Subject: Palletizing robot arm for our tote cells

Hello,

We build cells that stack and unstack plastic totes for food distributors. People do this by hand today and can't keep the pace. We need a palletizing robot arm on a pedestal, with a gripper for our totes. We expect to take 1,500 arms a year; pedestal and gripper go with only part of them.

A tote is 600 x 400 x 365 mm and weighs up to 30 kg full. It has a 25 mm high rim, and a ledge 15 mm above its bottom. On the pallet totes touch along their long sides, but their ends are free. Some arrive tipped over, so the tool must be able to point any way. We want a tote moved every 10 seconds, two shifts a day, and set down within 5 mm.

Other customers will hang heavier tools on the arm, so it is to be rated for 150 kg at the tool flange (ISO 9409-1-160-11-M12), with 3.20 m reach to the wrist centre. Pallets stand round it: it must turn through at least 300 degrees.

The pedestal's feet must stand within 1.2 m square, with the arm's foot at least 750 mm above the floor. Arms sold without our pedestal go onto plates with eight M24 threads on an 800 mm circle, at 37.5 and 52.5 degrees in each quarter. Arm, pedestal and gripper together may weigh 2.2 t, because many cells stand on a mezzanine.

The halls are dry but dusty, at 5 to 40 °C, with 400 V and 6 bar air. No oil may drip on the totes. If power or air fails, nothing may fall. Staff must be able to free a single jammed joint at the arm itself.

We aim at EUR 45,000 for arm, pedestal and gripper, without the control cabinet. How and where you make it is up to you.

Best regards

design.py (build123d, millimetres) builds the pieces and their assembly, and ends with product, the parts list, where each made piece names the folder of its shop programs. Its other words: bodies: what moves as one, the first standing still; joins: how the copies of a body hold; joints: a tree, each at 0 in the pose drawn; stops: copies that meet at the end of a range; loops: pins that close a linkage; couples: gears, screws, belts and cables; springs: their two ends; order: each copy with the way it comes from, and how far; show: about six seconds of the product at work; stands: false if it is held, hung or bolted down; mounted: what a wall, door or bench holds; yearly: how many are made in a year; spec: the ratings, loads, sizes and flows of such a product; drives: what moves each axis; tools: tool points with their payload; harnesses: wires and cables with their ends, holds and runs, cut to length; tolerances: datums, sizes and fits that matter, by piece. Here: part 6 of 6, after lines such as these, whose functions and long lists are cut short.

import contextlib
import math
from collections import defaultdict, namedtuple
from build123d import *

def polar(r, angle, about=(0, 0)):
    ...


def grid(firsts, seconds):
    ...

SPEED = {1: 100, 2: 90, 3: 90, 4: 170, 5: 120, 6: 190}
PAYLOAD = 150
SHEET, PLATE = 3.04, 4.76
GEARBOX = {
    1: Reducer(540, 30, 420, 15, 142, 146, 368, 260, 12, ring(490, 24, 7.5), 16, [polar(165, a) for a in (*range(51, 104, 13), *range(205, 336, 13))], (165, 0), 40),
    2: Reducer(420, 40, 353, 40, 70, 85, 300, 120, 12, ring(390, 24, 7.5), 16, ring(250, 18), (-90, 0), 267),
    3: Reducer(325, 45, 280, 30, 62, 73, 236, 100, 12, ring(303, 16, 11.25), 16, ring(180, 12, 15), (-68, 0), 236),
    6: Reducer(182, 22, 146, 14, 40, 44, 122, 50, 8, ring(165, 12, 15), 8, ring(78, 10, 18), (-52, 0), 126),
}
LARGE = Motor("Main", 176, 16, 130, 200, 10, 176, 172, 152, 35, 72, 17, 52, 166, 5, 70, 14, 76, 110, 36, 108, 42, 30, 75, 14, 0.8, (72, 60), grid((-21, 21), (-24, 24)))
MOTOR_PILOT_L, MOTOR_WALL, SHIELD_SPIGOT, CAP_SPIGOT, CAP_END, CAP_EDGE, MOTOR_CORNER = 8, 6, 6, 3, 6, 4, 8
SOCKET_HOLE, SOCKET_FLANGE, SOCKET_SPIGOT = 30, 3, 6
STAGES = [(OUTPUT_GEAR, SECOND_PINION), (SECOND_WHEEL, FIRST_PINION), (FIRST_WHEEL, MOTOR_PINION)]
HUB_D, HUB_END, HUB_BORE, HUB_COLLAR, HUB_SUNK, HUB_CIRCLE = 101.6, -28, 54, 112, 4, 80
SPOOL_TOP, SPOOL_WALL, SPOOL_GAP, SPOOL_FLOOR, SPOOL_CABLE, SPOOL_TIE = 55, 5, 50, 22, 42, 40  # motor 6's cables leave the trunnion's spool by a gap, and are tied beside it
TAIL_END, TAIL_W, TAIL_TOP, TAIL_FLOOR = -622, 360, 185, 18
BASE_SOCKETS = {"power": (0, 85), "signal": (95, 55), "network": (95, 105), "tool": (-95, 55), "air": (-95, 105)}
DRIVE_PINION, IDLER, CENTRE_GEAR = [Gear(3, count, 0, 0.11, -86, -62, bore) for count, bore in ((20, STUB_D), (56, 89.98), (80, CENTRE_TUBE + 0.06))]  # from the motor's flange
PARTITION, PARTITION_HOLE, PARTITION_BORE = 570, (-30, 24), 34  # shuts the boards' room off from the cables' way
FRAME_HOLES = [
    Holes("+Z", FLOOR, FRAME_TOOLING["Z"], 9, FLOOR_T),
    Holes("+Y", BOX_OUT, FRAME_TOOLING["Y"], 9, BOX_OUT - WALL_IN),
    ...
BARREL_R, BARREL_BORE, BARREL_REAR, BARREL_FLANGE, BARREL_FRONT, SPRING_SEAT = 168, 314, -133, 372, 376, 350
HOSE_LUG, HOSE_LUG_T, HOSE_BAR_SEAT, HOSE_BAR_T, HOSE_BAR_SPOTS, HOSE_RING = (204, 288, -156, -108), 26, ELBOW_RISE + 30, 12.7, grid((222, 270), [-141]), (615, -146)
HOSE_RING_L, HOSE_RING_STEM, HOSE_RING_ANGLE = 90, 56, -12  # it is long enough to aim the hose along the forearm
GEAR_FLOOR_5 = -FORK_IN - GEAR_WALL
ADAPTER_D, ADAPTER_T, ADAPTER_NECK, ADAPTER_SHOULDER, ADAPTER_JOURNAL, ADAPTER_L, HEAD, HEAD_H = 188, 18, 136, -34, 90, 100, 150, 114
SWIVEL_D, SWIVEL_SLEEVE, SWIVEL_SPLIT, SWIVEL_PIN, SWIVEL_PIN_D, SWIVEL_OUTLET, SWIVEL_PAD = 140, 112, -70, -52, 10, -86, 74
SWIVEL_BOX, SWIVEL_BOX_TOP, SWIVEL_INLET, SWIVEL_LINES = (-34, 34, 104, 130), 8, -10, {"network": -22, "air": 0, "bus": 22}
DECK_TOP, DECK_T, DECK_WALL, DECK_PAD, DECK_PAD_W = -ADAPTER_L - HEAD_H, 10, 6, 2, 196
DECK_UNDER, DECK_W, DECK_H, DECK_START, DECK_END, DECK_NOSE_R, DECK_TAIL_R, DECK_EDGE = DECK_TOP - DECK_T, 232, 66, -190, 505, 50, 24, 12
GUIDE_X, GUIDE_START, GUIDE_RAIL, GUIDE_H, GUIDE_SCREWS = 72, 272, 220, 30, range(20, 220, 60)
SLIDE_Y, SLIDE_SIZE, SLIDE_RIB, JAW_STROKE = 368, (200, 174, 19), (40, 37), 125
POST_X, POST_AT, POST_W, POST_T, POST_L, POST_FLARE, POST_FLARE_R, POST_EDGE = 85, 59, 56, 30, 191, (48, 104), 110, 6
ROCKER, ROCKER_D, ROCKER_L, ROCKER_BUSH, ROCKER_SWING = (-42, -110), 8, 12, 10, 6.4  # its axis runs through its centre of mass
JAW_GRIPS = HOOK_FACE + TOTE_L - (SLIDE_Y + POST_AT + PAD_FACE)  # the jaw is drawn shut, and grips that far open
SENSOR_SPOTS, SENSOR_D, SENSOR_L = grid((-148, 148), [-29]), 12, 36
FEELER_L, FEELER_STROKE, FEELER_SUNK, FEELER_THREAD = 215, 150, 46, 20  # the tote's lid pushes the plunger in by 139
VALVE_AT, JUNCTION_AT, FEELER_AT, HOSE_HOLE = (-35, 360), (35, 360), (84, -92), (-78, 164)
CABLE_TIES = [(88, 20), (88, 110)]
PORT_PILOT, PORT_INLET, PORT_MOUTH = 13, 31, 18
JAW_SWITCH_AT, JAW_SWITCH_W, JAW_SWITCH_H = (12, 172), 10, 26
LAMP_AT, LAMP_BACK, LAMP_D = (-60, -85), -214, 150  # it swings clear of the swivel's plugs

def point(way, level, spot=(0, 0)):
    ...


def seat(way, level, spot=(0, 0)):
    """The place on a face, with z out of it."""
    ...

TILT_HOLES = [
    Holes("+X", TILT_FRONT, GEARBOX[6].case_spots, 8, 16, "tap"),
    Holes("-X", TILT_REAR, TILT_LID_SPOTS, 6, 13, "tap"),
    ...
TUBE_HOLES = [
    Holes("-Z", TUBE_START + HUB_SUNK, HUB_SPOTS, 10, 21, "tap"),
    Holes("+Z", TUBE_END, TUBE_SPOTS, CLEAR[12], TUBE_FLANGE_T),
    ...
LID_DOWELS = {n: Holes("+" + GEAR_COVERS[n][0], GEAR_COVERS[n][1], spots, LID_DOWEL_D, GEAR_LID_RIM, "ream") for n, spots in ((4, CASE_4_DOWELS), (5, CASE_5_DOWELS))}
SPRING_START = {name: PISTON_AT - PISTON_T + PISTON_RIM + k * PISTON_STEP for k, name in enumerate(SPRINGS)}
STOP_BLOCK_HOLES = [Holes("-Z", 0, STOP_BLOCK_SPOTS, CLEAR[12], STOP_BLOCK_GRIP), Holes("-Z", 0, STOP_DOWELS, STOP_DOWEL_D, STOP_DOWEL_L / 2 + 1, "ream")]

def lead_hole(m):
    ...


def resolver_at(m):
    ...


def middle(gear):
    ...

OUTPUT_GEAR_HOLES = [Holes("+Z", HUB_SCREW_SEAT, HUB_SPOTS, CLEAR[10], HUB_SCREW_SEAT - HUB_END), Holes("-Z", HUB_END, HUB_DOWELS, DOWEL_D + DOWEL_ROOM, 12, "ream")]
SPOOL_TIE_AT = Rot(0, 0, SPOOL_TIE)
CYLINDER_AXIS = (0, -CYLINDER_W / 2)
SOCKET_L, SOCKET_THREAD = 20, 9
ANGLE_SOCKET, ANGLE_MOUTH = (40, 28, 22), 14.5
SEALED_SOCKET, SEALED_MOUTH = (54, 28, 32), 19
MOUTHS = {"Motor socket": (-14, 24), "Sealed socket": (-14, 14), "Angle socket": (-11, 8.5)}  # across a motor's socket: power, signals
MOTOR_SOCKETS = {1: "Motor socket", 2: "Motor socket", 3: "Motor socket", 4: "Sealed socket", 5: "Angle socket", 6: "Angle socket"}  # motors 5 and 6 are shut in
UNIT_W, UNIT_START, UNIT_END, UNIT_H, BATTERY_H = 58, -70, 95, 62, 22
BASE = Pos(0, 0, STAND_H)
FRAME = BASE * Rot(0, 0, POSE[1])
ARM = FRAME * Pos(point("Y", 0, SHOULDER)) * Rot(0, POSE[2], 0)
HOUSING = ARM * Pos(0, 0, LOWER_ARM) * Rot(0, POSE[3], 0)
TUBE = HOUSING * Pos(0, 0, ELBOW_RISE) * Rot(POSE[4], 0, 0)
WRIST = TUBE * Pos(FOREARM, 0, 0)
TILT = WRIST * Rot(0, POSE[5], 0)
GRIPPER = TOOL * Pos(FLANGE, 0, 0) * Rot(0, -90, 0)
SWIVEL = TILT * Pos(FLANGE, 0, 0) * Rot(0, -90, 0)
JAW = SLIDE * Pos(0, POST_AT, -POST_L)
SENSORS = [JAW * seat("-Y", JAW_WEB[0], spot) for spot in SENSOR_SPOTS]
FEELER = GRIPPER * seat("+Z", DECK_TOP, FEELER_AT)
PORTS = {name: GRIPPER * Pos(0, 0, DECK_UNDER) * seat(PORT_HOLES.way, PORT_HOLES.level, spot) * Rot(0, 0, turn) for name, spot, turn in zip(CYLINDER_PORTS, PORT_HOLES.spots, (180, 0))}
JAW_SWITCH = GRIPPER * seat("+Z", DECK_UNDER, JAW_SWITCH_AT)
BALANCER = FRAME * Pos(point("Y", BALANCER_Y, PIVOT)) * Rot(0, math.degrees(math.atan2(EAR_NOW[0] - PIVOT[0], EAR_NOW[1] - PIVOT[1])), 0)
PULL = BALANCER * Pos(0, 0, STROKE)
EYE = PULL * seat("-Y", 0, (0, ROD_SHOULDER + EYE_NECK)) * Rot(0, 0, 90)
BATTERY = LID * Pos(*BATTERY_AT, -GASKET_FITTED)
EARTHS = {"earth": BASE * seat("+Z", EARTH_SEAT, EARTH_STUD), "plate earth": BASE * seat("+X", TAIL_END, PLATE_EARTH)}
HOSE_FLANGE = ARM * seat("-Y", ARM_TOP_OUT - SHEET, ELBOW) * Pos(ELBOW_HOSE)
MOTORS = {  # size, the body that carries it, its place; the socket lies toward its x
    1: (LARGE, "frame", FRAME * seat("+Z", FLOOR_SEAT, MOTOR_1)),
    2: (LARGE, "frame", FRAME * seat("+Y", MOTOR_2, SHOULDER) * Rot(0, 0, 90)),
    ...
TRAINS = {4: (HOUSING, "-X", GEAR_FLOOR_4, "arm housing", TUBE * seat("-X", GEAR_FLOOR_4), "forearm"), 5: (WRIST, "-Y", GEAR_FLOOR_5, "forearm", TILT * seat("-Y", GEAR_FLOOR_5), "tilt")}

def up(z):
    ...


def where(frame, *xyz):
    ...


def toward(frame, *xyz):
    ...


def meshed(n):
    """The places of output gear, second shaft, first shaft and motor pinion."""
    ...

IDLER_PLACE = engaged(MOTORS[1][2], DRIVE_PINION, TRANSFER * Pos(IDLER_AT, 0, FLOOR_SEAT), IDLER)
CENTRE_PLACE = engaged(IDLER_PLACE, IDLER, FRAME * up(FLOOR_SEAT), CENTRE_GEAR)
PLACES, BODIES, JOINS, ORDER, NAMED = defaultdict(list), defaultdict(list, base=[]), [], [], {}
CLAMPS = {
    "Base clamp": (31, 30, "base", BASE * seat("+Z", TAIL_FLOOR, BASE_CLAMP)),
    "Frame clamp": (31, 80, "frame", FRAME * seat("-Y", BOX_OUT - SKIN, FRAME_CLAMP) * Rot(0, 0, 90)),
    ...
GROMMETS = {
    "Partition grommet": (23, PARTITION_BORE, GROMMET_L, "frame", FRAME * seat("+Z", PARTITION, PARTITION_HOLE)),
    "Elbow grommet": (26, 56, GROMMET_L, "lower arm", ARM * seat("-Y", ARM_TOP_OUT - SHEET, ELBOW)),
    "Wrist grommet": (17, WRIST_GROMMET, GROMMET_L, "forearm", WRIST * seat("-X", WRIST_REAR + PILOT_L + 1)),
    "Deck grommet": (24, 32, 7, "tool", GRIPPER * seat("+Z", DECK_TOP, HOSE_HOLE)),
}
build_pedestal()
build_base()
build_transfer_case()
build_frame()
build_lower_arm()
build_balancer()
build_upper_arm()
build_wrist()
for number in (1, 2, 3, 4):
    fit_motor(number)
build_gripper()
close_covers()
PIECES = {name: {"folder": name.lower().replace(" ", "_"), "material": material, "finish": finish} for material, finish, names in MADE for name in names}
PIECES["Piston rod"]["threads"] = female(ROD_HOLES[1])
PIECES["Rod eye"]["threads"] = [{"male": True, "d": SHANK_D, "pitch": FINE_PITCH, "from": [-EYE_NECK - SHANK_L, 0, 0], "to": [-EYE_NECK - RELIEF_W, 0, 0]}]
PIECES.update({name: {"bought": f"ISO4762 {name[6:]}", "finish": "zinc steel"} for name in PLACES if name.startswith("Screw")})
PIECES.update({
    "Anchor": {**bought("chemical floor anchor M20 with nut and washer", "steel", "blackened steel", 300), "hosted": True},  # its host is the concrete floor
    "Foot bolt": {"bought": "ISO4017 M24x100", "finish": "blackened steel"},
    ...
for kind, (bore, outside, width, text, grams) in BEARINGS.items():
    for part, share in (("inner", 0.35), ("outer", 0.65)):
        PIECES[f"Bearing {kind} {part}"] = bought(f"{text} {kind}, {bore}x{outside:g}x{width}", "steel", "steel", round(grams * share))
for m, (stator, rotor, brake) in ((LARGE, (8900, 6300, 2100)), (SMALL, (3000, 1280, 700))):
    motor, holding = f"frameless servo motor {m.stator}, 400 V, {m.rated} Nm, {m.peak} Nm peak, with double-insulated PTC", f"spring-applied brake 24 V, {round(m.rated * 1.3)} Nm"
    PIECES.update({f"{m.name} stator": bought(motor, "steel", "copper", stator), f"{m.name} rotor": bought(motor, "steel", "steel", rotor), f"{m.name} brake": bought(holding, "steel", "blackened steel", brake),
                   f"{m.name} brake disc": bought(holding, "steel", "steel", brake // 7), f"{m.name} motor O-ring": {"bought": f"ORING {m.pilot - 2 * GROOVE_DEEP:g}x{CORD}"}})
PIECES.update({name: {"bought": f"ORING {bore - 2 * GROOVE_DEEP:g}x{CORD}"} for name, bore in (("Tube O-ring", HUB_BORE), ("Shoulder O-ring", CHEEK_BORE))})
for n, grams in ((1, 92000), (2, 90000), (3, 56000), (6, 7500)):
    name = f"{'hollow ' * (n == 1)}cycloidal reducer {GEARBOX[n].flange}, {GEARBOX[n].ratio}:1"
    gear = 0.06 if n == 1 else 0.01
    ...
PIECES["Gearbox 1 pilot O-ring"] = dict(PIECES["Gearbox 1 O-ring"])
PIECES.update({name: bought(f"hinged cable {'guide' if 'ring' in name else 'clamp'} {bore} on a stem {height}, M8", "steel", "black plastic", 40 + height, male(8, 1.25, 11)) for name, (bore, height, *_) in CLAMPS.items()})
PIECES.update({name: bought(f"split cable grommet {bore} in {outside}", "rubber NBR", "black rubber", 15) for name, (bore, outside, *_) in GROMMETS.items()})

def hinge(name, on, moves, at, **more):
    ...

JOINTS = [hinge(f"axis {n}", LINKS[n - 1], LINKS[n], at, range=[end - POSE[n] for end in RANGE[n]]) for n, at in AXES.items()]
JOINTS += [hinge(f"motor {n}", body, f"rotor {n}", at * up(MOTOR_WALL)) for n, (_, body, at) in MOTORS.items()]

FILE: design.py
JOINTS += [hinge("balancer swing", "frame", "balancer", BALANCER * seat("+Y", 0)),
           {"name": "balancer stroke", "type": "slide", "on": "balancer", "moves": "piston", "at": where(BALANCER, 0, 0, BARREL_FRONT - 20), "axis": toward(BALANCER)},
           {"name": "jaw", "type": "slide", "on": "tool", "moves": "jaw", "at": where(GRIPPER, 0, SLIDE_Y, DECK_UNDER - GUIDE_H), "axis": toward(GRIPPER, 0, 1, 0), "range": [0, JAW_STROKE]},
           hinge("pad", "jaw", "pad", JAW * seat("+X", 0, ROCKER), range=[-ROCKER_SWING, ROCKER_SWING], holds_by="load"),
           {"name": "feeler", "type": "slide", "on": "tool", "moves": "plunger", "at": where(FEELER, 0, 0, -30), "axis": toward(FEELER), "range": [0, FEELER_STROKE], "holds_by": "load"},
           *[hinge(name, "frame", name, at * up(middle(IDLER))) for name, at in (("centre gear", CENTRE_PLACE), ("idler", IDLER_PLACE))]]
COUPLES = [{"follows": "centre gear" if n == 1 else f"motor {n}", "drive": f"axis {n}", "ratio": box.ratio * (-1 if n in (3, 6) else 1), "between": [f"Gearbox {n} input gear-1", f"Gearbox {n} carrier-1"], "unit": True}
           for n, box in GEARBOX.items()]
COUPLES += [{"follows": "idler", "drive": "centre gear", "ratio": -CENTRE_GEAR.teeth / IDLER.teeth, "between": ["Idler-1", "Gearbox 1 input gear-1"]},
            {"follows": "motor 1", "drive": "idler", "ratio": -IDLER.teeth / DRIVE_PINION.teeth, "between": ["Drive pinion-1", "Idler-1"]}]
for n in TRAINS:
    output, first, first_wheel, second, second_wheel = NAMED["gears", n]
    ratios = [wheel.teeth / pinion.teeth for wheel, pinion in STAGES]
    JOINTS += [hinge(f"{name} shaft {n}", TRAINS[n][3], f"{name} shaft {n}", at * Rot(180, 0, 0)) for name, at in zip(("second", "first"), meshed(n)[1:])]
    COUPLES += [{"follows": f"second shaft {n}", "drive": f"axis {n}", "ratio": -ratios[0], "between": [second, output]},
                {"follows": f"first shaft {n}", "drive": f"second shaft {n}", "ratio": -ratios[1], "between": [first, second_wheel]},
                {"follows": f"motor {n}", "drive": f"first shaft {n}", "ratio": -ratios[2], "between": [NAMED["shaft", n], first_wheel]}]
# Motor torque x ratio x efficiency (0.85 in reducers, 0.92 in spur trains), or what the gearing bears where that is less.
# Reducers are rated at their mean speed, half the top speed. Axis 1 has 160:1 in all, axes 4 and 5 have 151:1.
# The balancer takes 3.5 kNm off axis 2 at 30 degrees and 8.2 kNm at 85, which leaves 6.3 kNm at most to hold with the rated 150 kg.
TORQUES = {1: (4000, 10000), 2: (6800, 17000), 3: (6000, 12000), 4: (1320, 2400), 5: (1320, 2400), 6: (650, 1500)}
DRIVES = [{"joint": f"axis {n}", "by": [NAMED["stator", n], NAMED["stator", n].replace("stator", "rotor")], "rated": rated, "peak": peak, "speed": SPEED[n], "brake": True} for n, (rated, peak) in TORQUES.items()]
DRIVES.append({"joint": "jaw", "by": ["Cylinder-1", "Cylinder rod-1"], "rated": 570, "peak": 630, "speed": 250})  # pulling, at 6 bar

# ================================================================ wiring
# The cabinet, with the six drivers, their contactors and the stop buttons, is left out. A stop is of category 1: the drivers brake and hold
# the arm, RELEASE drops, and the contactors open once the brakes are shut.
#   motor rails   400 V three-phase from the drivers, 14 A and 35 A at peak (motors 1 to 3, field weakened above 3,100 rpm), 7 A and 17.5 A (4 to 6):
#                 Power socket 1 to 8 and 13 to 28, a screened cable to each motor
#   PE            the Power socket's two leading contacts, which lie on its shell, to a stud in the base and one on the socket plate, each on bare metal
#                 with a toothed washer; a core of each motor's cable goes from its module's leading contact to the stator, and the screen lies on PE at both ends
#   +24V_BRAKE    24 V 3.9 A from an electronic breaker in the cabinet, backed by a 24 V 2 Ah battery, Power socket 11, with 0 V on 12: feeds the brake release board's six hold-to-run buttons
#   BRAKE_LIVE    Power socket 10, through a diode from each coil: if it stays high at a stop, a button or the contactor sticks, and the cabinet trips both breakers; the battery feeds this watch too
#   RELEASE       24 V from the brake contactor, behind a breaker of its own that the battery doesn't feed, Power socket 9: through that board's diodes, and a cable to each brake
#   PTC0 to PTC6  the six thermistors in series, chained on that board: Power socket 29 and 30
#   +24V          24 V 0.3 A, Signal socket: the measuring board, fused at 0.5 A, with a screened cable to each resolver and RS-485 back
#   SCREEN        the resolver cables' screens, joined on that board and earthed through Signal socket 5
#   VBAT          3.6 V from the battery: feeds that board's processor and exciter, which then reads the resolvers in bursts and goes on counting turns
#   +24V_TOOL     24 V 1.2 A, fused at 2 A in the cabinet, and the field bus, Tool socket: through the swivel to the junction box,
#                 and from it camera, lamp, valve, jaw switch, feeler and both tote sensors
#   Ethernet      Network socket: through the swivel to the camera
#   air           6 bar, Air union: through the swivel to the valve, and from it both ends of the cylinder, the closing one through the check valve;
#                 the valve's pressure sensor and the jaw switch stop the robot if air or grip is lost
def end(on, by, at, out=(0, 0, 1), **more):
    return {"on": on, "by": by, "at": where(at), "out": toward(at, *out), **more}


def breakout(at, *along):
    return {"at": where(at), "along": toward(at, *along)}


def led(frame, *points):
    return [where(frame, *xyz) for xyz in points]


def cable(kind, start, finish, nets, pins, far_pins, colours, amps, **more):
    return {"kind": kind, "from": start, "to": finish, "cores": [[net, str(a), str(b), colour, load] for net, a, b, colour, load in zip(nets, pins, far_pins, colours.split(), amps)], **more}


def from_pin(first):
    return range(first, first + 8)


def resolver_nets(n):
    return [winding + leg for winding in ("EXC", f"SIN{n}", f"COS{n}") for leg in ("_P", "_N")]


SOLDER_CUPS = [(-9, -7), (-9, 0), (-9, 7), (-2, 0), *grid((5, 7.5, 10), (-4.5, -1.5, 1.5, 4.5))]  # sleeved; the phases stand 14 mm from the signals, with PE between
PLATE_FACE = TAIL_END - PLATE
BEHIND = {name: BASE * seat("+X", PLATE_FACE + depth, BASE_SOCKETS[name]) for name, depth in (("power", 12), ("signal", SOCKET_THREAD), ("network", SOCKET_THREAD), ("tool", SOCKET_THREAD), ("air", 16))}
VALVE, JUNCTION = [GRIPPER * seat("+Z", DECK_TOP, spot) for spot in (VALVE_AT, JUNCTION_AT)]
CORE_COLOURS = "brown blue white black grey pink"
ENDS = {
    "power": end("Socket plate-1", "heavy-duty 32", BEHIND["power"], drawn="Power socket-1", amps=40),
    "signal": end("Socket plate-1", "M23 6", BEHIND["signal"], drawn="Signal socket-1"),
    "tool": end("Socket plate-1", "M23 8", BEHIND["tool"], drawn="Tool socket-1"),
    "network": end("Socket plate-1", "M12 8", BEHIND["network"], drawn="Network socket-1"),
    "air": end("Air union-1", "fitting", BEHIND["air"]),
    **{name: end(NAMED[name], "ring M6", at, out, row=toward(at)) for (name, at), out in zip(EARTHS.items(), ((-0.5, -1, 0), (-1, 0, 0)))},
    "measuring": {"board": "Measuring board-1", "ref": "J7", "keyed": "labelled, and by the length of its tail"},
    "release": {"board": "Brake release board-1", "ref": "J7", "keyed": "labelled, and by the length of its tail"},
    **{f"swivel {line}": end("Swivel housing-1", plug, SWIVEL * seat("+Y", SWIVEL_BOX[3], (x, SWIVEL_INLET))) for (line, x), plug in zip(SWIVEL_LINES.items(), ("M12 8", "fitting", "M12 5"))},
}
CABLES = [
    cable("6x0.75 PTFE robot cable", "power", "release", ["+24V_BRAKE", "RELEASE", "GND", "PTC0", "PTC6", "BRAKE_LIVE"], (11, 9, 12, 29, 30, 10), from_pin(1), CORE_COLOURS, (4, 4, 4, 0.01, 0.01, 0.01)),
    cable("4x0.25 screened twisted-pair robot cable", "signal", "measuring", ["+24V", "GND", "RS485A", "RS485B", "SCREEN"], from_pin(1), from_pin(1), "brown blue white black screen", (0.3, 0.3, 0.03, 0.03, 0)),
    cable("4x0.5 screened twisted-pair robot cable", "tool", "swivel bus", ["+24V_TOOL", "0V_TOOL", "CAN_H", "CAN_L"], from_pin(1), from_pin(2), "red black white blue", (1.2, 1.2, 0.03, 0.03)),
    {"kind": "PU hose 8x6", "d": 8, "from": "air", "to": "swivel air"},
    {"kind": "Cat6 robot cable", "d": 6.5, "from": "network", "to": "swivel network", "amps": 0.03},
]
PLUGS = {  # power and signals, their mouths' place, and the way out
    "Motor socket": (("M40 6", "M17 12"), (0, SOCKET_L), (0, 0, 1)),
    "Sealed socket": (("M17 4", "M17 12"), (SEALED_SOCKET[1] / 2, SEALED_MOUTH), (0, 1, 0)),
    "Angle socket": (("Mini-Fit 2x2", "Micro-Fit 2x6"), (ANGLE_SOCKET[1] / 2, ANGLE_MOUTH), (0, 1, 0)),
}
for n, (m, _, _) in MOTORS.items():
    socket, at = NAMED["socket", n]
    plugs, mouth, out = PLUGS[MOTOR_SOCKETS[n]]
    for name, x, plug in zip("ms", MOUTHS[MOTOR_SOCKETS[n]], plugs):
        ENDS[f"{name}{n}"] = end(socket, plug, at * Pos(x, *mouth), out, row=toward(at, 1, 0, 0))
    ENDS[f"r{n}"] = {"board": "Measuring board-1", "ref": f"J{n}", "keyed": "numbered, and by the length of its tail"}
    ENDS[f"b{n}"] = {"board": "Brake release board-1", "ref": f"J{n}", "keyed": "numbered, and by the length of its tail"}
    CABLES += [
        cable(f"4x{4 if m is LARGE else 1} screened PTFE robot cable 600 V", "power", f"m{n}", [f"U{n}", f"V{n}", f"W{n}", "PE"], from_pin(4 * n - 3 if n < 3 else 4 * n + 1), from_pin(1), "brown black grey green-yellow", (m.amps, m.amps, m.amps, 0)),
        cable("4x0.25 robot cable", f"b{n}", f"s{n}", [f"BRAKE{n}", "GND", f"PTC{n - 1}", f"PTC{n}"], from_pin(1), from_pin(1), CORE_COLOURS, (m.brake_amps, m.brake_amps, 0.01, 0.01)),
        cable("6x0.14 screened twisted-pair robot cable", f"r{n}", f"s{n}", [*resolver_nets(n), "SCREEN"], from_pin(1), from_pin(5), CORE_COLOURS + " screen", (0.02,) * 7),
    ]
HOLDS = {name: {"by": f"{name}-1", "at": where(at, 0, 0, height), "along": toward(at, 1, 0, 0)} for name, (_, height, _, at) in CLAMPS.items() if "ring" not in name}
HOLDS.update({name: {"by": f"{name}-1", "at": where(at, 0, 0, -3), "along": toward(at)} for name, (*_, body, at) in GROMMETS.items() if body != "tool"})
HOLDS.update({
    "Hose flange": {"by": "Hose flange-1", **breakout(HOSE_FLANGE * up(-6), 0, 0, 1)},
    "tail": breakout(BASE * Pos(-465, 0, 48), 1, 0, 0),
    "frame": breakout(FRAME * Pos(10, 17, 445), 0, 0, 1),
    "lower boards": breakout(FRAME * Pos(*PARTITION_HOLE, 600), 0, 0, 1),
    "upper boards": breakout(FRAME * Pos(*PARTITION_HOLE, 630), 0, 0, 1),
    "shoulder": breakout(FRAME * Pos(-40, 175, 425), 1, 1, 0),
    "arm": breakout(ARM * Pos(10, -205, 880), 0, 0, 1),
    "housing": breakout(HOUSING * Pos(205, 75, 372), -0.3, 1, 0),
    "spool": {"tie": "Trunnion-1", **breakout(TILT * seat("+Y", -GEAR_FLOOR_5) * SPOOL_TIE_AT * Pos(HUB_COLLAR / 2 + 6.5, 0, SPOOL_CABLE), 0, 1, 0)},
})
HOSE = "conduit 29"
TOOL_LOOP = [(-160, 284, -120), (-245, 280, -130), (-310, 270, -30), (-220, 250, 100), (-120, 232, 125), (-35, 226, 70), (0, 226, -40)]
WRIST_COIL = [point("Y", 133 + 1.7 * k, polar(min(88 + 4 * k, 96, 150 - 6 * k), 270 + 45 * k)) for k in range(15)]


def covered(cover, *via):
    return {"via": list(via), "cover": cover}


RUNS = [
    *[[name, length, "tail"] for name, length in (("power", 160), ("signal", 195), ("network", 205), ("tool", 195), ("air", 200))],
    ["power", 190, *led(BASE, (-555, 60, 45)), "earth"],
    ["power", 170, *led(BASE, (-560, 10, 125)), "plate earth"],
    ["tail", 70, "Base clamp"],
    # The cables hang loose and greased in a free loop within the pedestal's top frame, so that all of it twists with axis 1: 175 degrees a metre, of the 203 that they bear.
    ["Base clamp", 970, *led(BASE, (-300, 0, 42), (-235, 0, -15), (-185, 0, -100), (-105, 0, -138), (-28, 0, -90), (-3, 0, 20), (0, 0, 180), (0, 5, 320)), "Frame clamp", 30, "frame"],
    covered("ties", "frame", 133, "Partition grommet"),
    ["Partition grommet", 33, "lower boards", 30, "upper boards"],
    *[["lower boards", length, *led(FRAME, (-10, 40, 635), (25, 60, 605)), f"b{n}"] for n, length in zip(MOTORS, (225, 205, 185, 170, 150, 125))],
    *[["upper boards", length, name] for name, length in (("release", 91), ("measuring", 115), *zip([f"r{n}" for n in MOTORS], (120, 110, 100, 100, 105, 115)))],
    covered("ties", "frame", 485, *led(FRAME, (-30, 20, 500), (-115, 20, 495), (-145, 36, 430), (-85, 95, 420)), "shoulder"),
    ["shoulder", 375, *led(FRAME, (70, 205, 460), (85, 200, 545), (20, 199, 590)), "m1"],
    ["shoulder", 365, *led(FRAME, (50, 235, 470), (50, 240, 555), (-10, 237, 590)), "s1"],
    ["shoulder", 530, *led(FRAME, (120, 270, 410), (280, 306, 450)), "m2"],
    ["shoulder", 510, *led(FRAME, (120, 270, 430), (260, 306, 480)), "s2"],
    covered("braid", "frame", 370, *led(FRAME, (25, 8, 510), (85, -18, 535), (150, -62, 480)), "Floor clamp"),
    covered("braid", "Floor clamp", 660, *led(FRAME, (222, -270, 465), (255, -355, 560), (290, -335, 690)), *led(ARM, (15, -255, -20)), "Arm clamp"),
    covered("ties", "Arm clamp", 812, *led(ARM, (55, -205, 320), (35, -200, 640)), "arm"),
    covered("ties", "arm", 470, *led(ARM, (20, -215, 1060), (5, -225, 1200), (0, -255, 1265)), "Elbow grommet"),
    covered("braid", "Elbow grommet", 865, *led(HOUSING, (10, -410, 25), (50, -440, 150), (110, -350, 290), (180, -190, 360)), "Housing clamp"),
    ["Housing clamp", 92, "housing"],
    ["housing", 585, *led(HOUSING, (240, 190, 300), (315, 250, 130), (280, 261, 5)), "m3"],
    ["housing", 570, *led(HOUSING, (220, 190, 300), (280, 250, 140), (245, 261, 35)), "s3"],
    *[["housing", length, *led(HOUSING, (195, 150, 350), (165, 200, 325)), name] for name, length in (("m4", 220), ("s4", 215))],
    covered("ties", "housing", 655, *led(HOUSING, (130, 140, 385), (-100, 160, 390), (-255, 175, 385), (-311, 155, 345)), "Rear clamp"),
    covered("braid", "Rear clamp", 1616, *led(HOUSING, (-328, 50, 247), (-301, 10, 208), (-216, 0, 200)), *led(TUBE, (300, 0, 0), (800, 0, -10)), "Wrist grommet"),
    *[["Wrist grommet", length, *led(WRIST, (-420, -10, 15), (-365, -25, 60), (-315, 10, 72)), name] for name, length in (("m5", 265), ("s5", 265))],

    ["Wrist grommet", 490, *led(WRIST, (-420, 12, 0), (-402, 60, 0), (-378, 132, -15), (-300, 137, -55), (-195, 134, -80)), "Cheek clamp"],
    # Two loose turns open and close round the trunnion's spool, so that axis 5 bends these cables and does not twist them.
    covered("braid", "Cheek clamp", 1150, *led(WRIST, *WRIST_COIL), "spool"),
    *[["spool", length, *led(TILT, (48, 155, 2), (24, 144, z / 2 + 4), (2, 112, z), (-30, 76, z)), name] for name, length, z in (("m6", 225, -7), ("s6", 210, 7))],
    ["arm", 440, *led(ARM, (-25, -212, 1040), (-58, -226, 1190)), "Hose flange"],
    # The hose leaves beside axis 3 and slides in its ring, so that the bight at the elbow pays out what axis 4 winds round the forearm.
    covered(HOSE, "Hose flange", 2450, *led(TUBE, (-70, -430, -245), (40, -465, -220), (200, -340, -155), (340, -220, -75), (480, -160, -25)), where(HOUSING, *HOSE_RING, HOSE_BAR_SEAT - HOSE_RING_STEM),
            *led(TUBE, (850, -165, -15), (1040, -170, 40), (1200, -150, 140), (1330, -90, 265), (1410, 40, 320), (1465, 190, 295), (1485, 272, 180)), "Wrist hose holder"),
    # This loop lies beside the left cheek, and opens and closes with axis 5
    covered("braid", "Wrist hose holder", 920, *led(WRIST, *TOOL_LOOP), "Tool clamp"),
    *[["Tool clamp", length, f"swivel {line}"] for line, length in zip(SWIVEL_LINES, (110, 145, 110))],
]
for name in ("Wrist hose holder", "Partition grommet"):
    HOLDS[name]["after"] = f"{name}-1"
# The fitter feeds this harness in link by link, before the elbow cover goes on; here it is laid in one step
HARNESSES = [{"name": "Arm", "after": "Tool clamp-1", "ends": ENDS, "holds": HOLDS, "runs": RUNS, "cables": CABLES, "wires": [["PE", f"power.PE{k}", f"{name}.1", "4 mm2 green-yellow"] for k, name in enumerate(EARTHS, 1)]},
             {"name": "Battery lead", "after": "Battery-1", "runs": [["battery", 80, "board"]],
              "ends": {"battery": end("Battery-1", "lead", BATTERY * Pos(0, 32, BATTERY_H)), "board": {"board": "Measuring board-1", "ref": "J8"}},
              "wires": [["VBAT", "battery.1", "board.1", "AWG24 red", 0.01], ["GND", "battery.2", "board.2", "AWG24 black", 0.01]]}]
for n, (m, _, at) in MOTORS.items():
    (socket, socket_at), brake_top, gap = NAMED["socket", n], m.length + m.shield + CAP_SPIGOT + m.brake_l, lead_hole(m)[0]
    phase, thin = f"{2.5 if m is LARGE else 1} mm2 PTFE", "AWG28 PTFE"
    cups = socket_at * seat("-Z", -SOCKET_SPIGOT)
    leads = {  # where they leave their unit, length, way, and (pin, net, size, amps)
        "stator": (at * Pos(gap - 4, 0, m.length - 19), (0, 0, 1), 130 if m is LARGE else 115, [(gap - 16, -8, brake_top + 6), (gap - 1, -6, brake_top - 14), (gap, 0, m.length + m.shield), (gap, 0, m.length - SHIELD_SPIGOT)],
                   [(1, f"U{n}", phase, m.amps), (2, f"V{n}", phase, m.amps), (3, f"W{n}", phase, m.amps), (4, "PE", phase, 0), (7, f"PTC{n - 1}", thin, 0.01), (8, f"PTC{n}", thin, 0.01)]),
        "brake": (at * Pos(*polar(24, -70), brake_top), (0, 0, 1), 110 if m is LARGE else 85, [], [(5, f"BRAKE{n}", thin, m.brake_amps), (6, "GND", thin, m.brake_amps)]),
        "resolver": (at * Pos(15, 0, resolver_at(m)), (1, 0, -1), 100 if m is LARGE else 70, [(m.stator / 2 - 16, 14, resolver_at(m) + 2)], [(pin, net, thin, 0.05) for pin, net in zip(from_pin(9), resolver_nets(n))]),
    }
    for part, (start, out, length, way, wires) in leads.items():
        HARNESSES.append({"name": f"Motor {n} {part} leads", "after": NAMED["resolver", n], "runs": [["socket", length, *led(at, *way), part]],
                          "ends": {"socket": end(socket, "solder", cups, pins={str(pin): where(cups, *SOLDER_CUPS[pin - 1], 0) for pin, *_ in wires}), part: end(NAMED[part, n], "lead", start, out, pitch=0.9, row=toward(at, 0, 1, 0))},
                          "wires": [[net, f"socket.{pin}", f"{part}.{pin}", f"{size} {'green-yellow' if net == 'PE' else colour}", amps] for (pin, net, size, amps), colour in zip(wires, CORE_COLOURS.split())]})


def tool_line(name, kind, d, start, way, finish, tie=None, after="Tool clamp-1"):
    """A ready-made cable or a hose between two units of the gripper; it may be tied to the deck."""
    load = {} if "hose" in kind else {"amps": 0.5}
    holds = {"tie": {"tie": "Deck-1", **breakout(GRIPPER * Pos(*tie, DECK_TOP + d / 2 + 0.2), 0, 1, 0)}} if tie else {}
    run = ["a", *[where(GRIPPER, *step) if isinstance(step, tuple) else step for step in way], "b"]
    return {"name": name, "after": after, "ends": {"a": start, "b": finish}, "holds": holds, "runs": [run], "cables": [{"kind": kind, "d": d, "from": "a", "to": "b", **load}]}


def box_port(x, height=16):
    return end("Junction box-1", "M8 4", JUNCTION * seat("-Y", UNIT_START, (x, height)), keyed="numbered")


def outlet(line, by):
    return end("Swivel hub-1", by, GRIPPER * seat("+Y", SWIVEL_PAD, (SWIVEL_LINES[line], SWIVEL_OUTLET)))


def camera_port(plug, x):
    return end("Camera-1", plug, GRIPPER * seat("+Y", 49, (x, DECK_TOP + HEAD_H / 2)))


def valve_port(x):
    return end("Valve-1", "fitting", VALVE * seat("-Y", UNIT_START, (x, 16)))


def mouth_of(piece, height):
    return end(f"{piece}-1", "fitting", PORTS[piece] * seat("+X", PORT_MOUTH, (0, height)))


def cylinder_hose(name, piece, side, length):
    """From the valve through the deck's grommet to the cylinder's front (1) or rear (-1)."""
    (x, y), level = HOSE_HOLE, DECK_UNDER + CYLINDER_AXIS[1]
    way = [(-50 - 10 * side, y + 70, -184 - 6 * side), (x + 6, y + 20 + 6 * side, -176 - 8 * side), (x, y + 5 * side, DECK_TOP), (x + 14, y + 26 * side, level + 10)]
    return tool_line(name, "PU hose 6x4", 6, valve_port(-10 * side), [length, *way], mouth_of(piece, PORT_INLET), after="@gripper")


HARNESSES += [
    tool_line("Bus lead", "M12 cable", 6, outlet("bus", "lead"), [210], end("Junction box-1", "M12 5", JUNCTION * seat("-Y", UNIT_START, (0, 44)))),
    tool_line("Network lead", "Cat6 cable", 6.5, outlet("network", "lead"), [325, (-55, 150, -95), (-125, 175, -120), (-195, 145, -150)], camera_port("M12 8", -210)),
    tool_line("Supply hose", "PU hose 8x6", 8, outlet("air", "fitting"), [245], end("Valve-1", "fitting", VALVE * seat("-Y", UNIT_START, (0, 44)))),
    tool_line("Camera cable", "M8 cable", 5, box_port(-20), [310, (-8, 215, -206), (-45, 138, -202), (-135, 130, -180)], camera_port("M8 4", -160)),
    tool_line("Lamp cable", "M8 cable", 5, box_port(0), [255, (55, 170, -208), "tie", 295, (66, -100, -190), (20, -135, -115)], end("Ring lamp-1", "M8 4", GRIPPER * seat("+Y", LAMP_BACK, polar(55, -20, LAMP_AT))), CABLE_TIES[0]),
    tool_line("Feeler cable", "M8 cable", 5, box_port(20), [165, (75, 200, -206), "tie", 170, (100, 40, -198)], end("Feeler-1", "M8 4", FEELER * seat("+Y", 13, (0, 20))), CABLE_TIES[1]),
    tool_line("Valve cable", "M12 cable", 5, end("Junction box-1", "M12 5", JUNCTION * seat("+Y", UNIT_END, (0, 30))), [110], end("Valve-1", "M12 5", VALVE * seat("+Y", UNIT_END, (0, 30)))),
    tool_line("Jaw switch cable", "M8 cable", 5, box_port(20, 44), [160, (24, 188, -135), (48, 225, -155)], end("Cylinder-1", "M8 4", JAW_SWITCH * up(JAW_SWITCH_H))),
    cylinder_hose("Closing hose", "Check valve", 1, 240),
    cylinder_hose("Opening hose", "Port tee", -1, 275),
    tool_line("Pilot hose", "PU hose 6x4", 6, mouth_of("Port tee", PORT_PILOT), [150], mouth_of("Check valve", PORT_PILOT), after="Port tee-1"),
    {"name": "Sensor cables",  # tied to a post, from which a bight follows the jaw's stroke
     "ends": {**{f"sensor {k}": end(f"Tote sensor-{k}", "M8 4", at * seat("-Z", -SENSOR_L)) for k, at in enumerate(SENSORS, 1)},
              **{f"input {k}": end("Junction box-1", "M8 4", JUNCTION * seat("+X", UNIT_W / 2, (y, 30)), keyed="numbered") for k, y in enumerate((58, 80), 1)}},
     "holds": {"tie": {"tie": "Jaw post-2", **breakout(JAW * Pos(POST_X + POST_T / 2 + 5, 10, 60), 0, 0, 1)}},
     "runs": [["sensor 1", 350, *led(JAW, (-115, 75, -24), (40, 78, -5), (100, 45, 18)), "tie"], ["sensor 2", 145, *led(JAW, (146, 68, -8), (125, 42, 18)), "tie"],
              *[["tie", length, *led(JAW, (135, y, 140), (150, y, 220)), f"input {k}"] for k, y, length in ((1, -15, 300), (2, 15, 285))]],
     "cables": [{"kind": "M8 robot cable", "d": 4.5, "from": f"sensor {k}", "to": f"input {k}", "amps": 0.1} for k in (1, 2)]},
]


def placed_within(holes, position, size="H7"):
    return {"features": [{"at": [round(v, 3) for v in point(holes.way, holes.level, spot)], "d": holes.d, "size": size, "position": position} for spot in holes.spots]}


# Dowels that carry torque or a blow are all round: their holes are closely placed.
DOWEL_POSITION, COVER_POSITION = 0.02, 0.06
TOLERANCES = {
    **{name: placed_within(LID_DOWELS[n], COVER_POSITION) for n, housing in ((4, "Arm housing"), (5, "Wrist housing")) for name in (housing, f"Gear cover {n}")},
    "Forearm tube": placed_within(TUBE_HOLES[2], DOWEL_POSITION),
    "Tilt housing": placed_within(TILT_HOLES[5], DOWEL_POSITION),
    "Output gear": placed_within(OUTPUT_GEAR_HOLES[1], DOWEL_POSITION, "H9"),
    "Frame": placed_within(FRAME_HOLES[5], DOWEL_POSITION),
    "Stop block": placed_within(STOP_BLOCK_HOLES[1], DOWEL_POSITION),
}


def pose(a1, a2, a3, a4=0, a6=0):
    return {"axis 1": a1, "axis 2": a2, "axis 3": a3, "axis 4": a4, "axis 5": -a2 - a3, "axis 6": a6}


product = {
    "name": "Six-axis palletizing robot, 150 kg at 3.20 m, on a pedestal",
    "yearly": 1500,  # of the robot; pedestal and gripper are made in smaller lots
    "pieces": PIECES,
    "bodies": dict(BODIES),
    "joins": JOINS,
    "joints": JOINTS,
    "loops": [{"between": ["piston", "lower arm"], "at": where(EYE), "axis": toward(EYE)}],
    "couples": COUPLES,
    "drives": DRIVES,
    "stops": [{"joint": "jaw", "at": end, "between": ["Cylinder rod-1", "Cylinder-1"]} for end in (0, JAW_STROKE)]
    + [{"joint": "feeler", "at": end, "between": ["Feeler plunger-1", "Feeler-1"]} for end in (0, FEELER_STROKE)]
    + [{"joint": "pad", "at": end, "between": ["Pad plate-1", "Jaw-1"]} for end in (-ROCKER_SWING, ROCKER_SWING)],
    "springs": [{"copy": f"{name}-1", "from": ["piston", where(PULL, 0, 0, start)], "to": ["balancer", where(BALANCER, 0, 0, SPRING_SEAT)]} for name, start in SPRING_START.items()],
    "tools": [{"on": "Tool disc-1", "at": where(GRIPPER), "payload_kg": PAYLOAD}],
    "harnesses": HARNESSES,
    "tolerances": TOLERANCES,
    "order": ORDER,
    "show": [
        {"move": {**pose(-70, 72, -8, 0, 20), "jaw": JAW_STROKE}, "seconds": 1.5},
        {"move": {"jaw": JAW_GRIPS}, "seconds": 0.5},
        {"move": pose(-70, 40, -20, 0, 20), "seconds": 0.8},
        {"move": pose(100, 40, -20, 15, -45), "seconds": 1.9},
        {"move": pose(100, 62, -2, 0, -45), "seconds": 0.8},
        {"move": {"jaw": JAW_STROKE}, "seconds": 0.5},
        {"move": {**pose(0, 0, 0), "jaw": 0}, "seconds": 1.4},
    ],
    "stands": False,  # anchored, in a fenced cell
    "mounted": [name for name in BODIES["base"] if name.startswith(("Foot plate", "Anchor"))],
    "spec": {"grams": 1625000, "volts": 400, "mates": [["Tool disc-1", "PCD 160"]]},
}
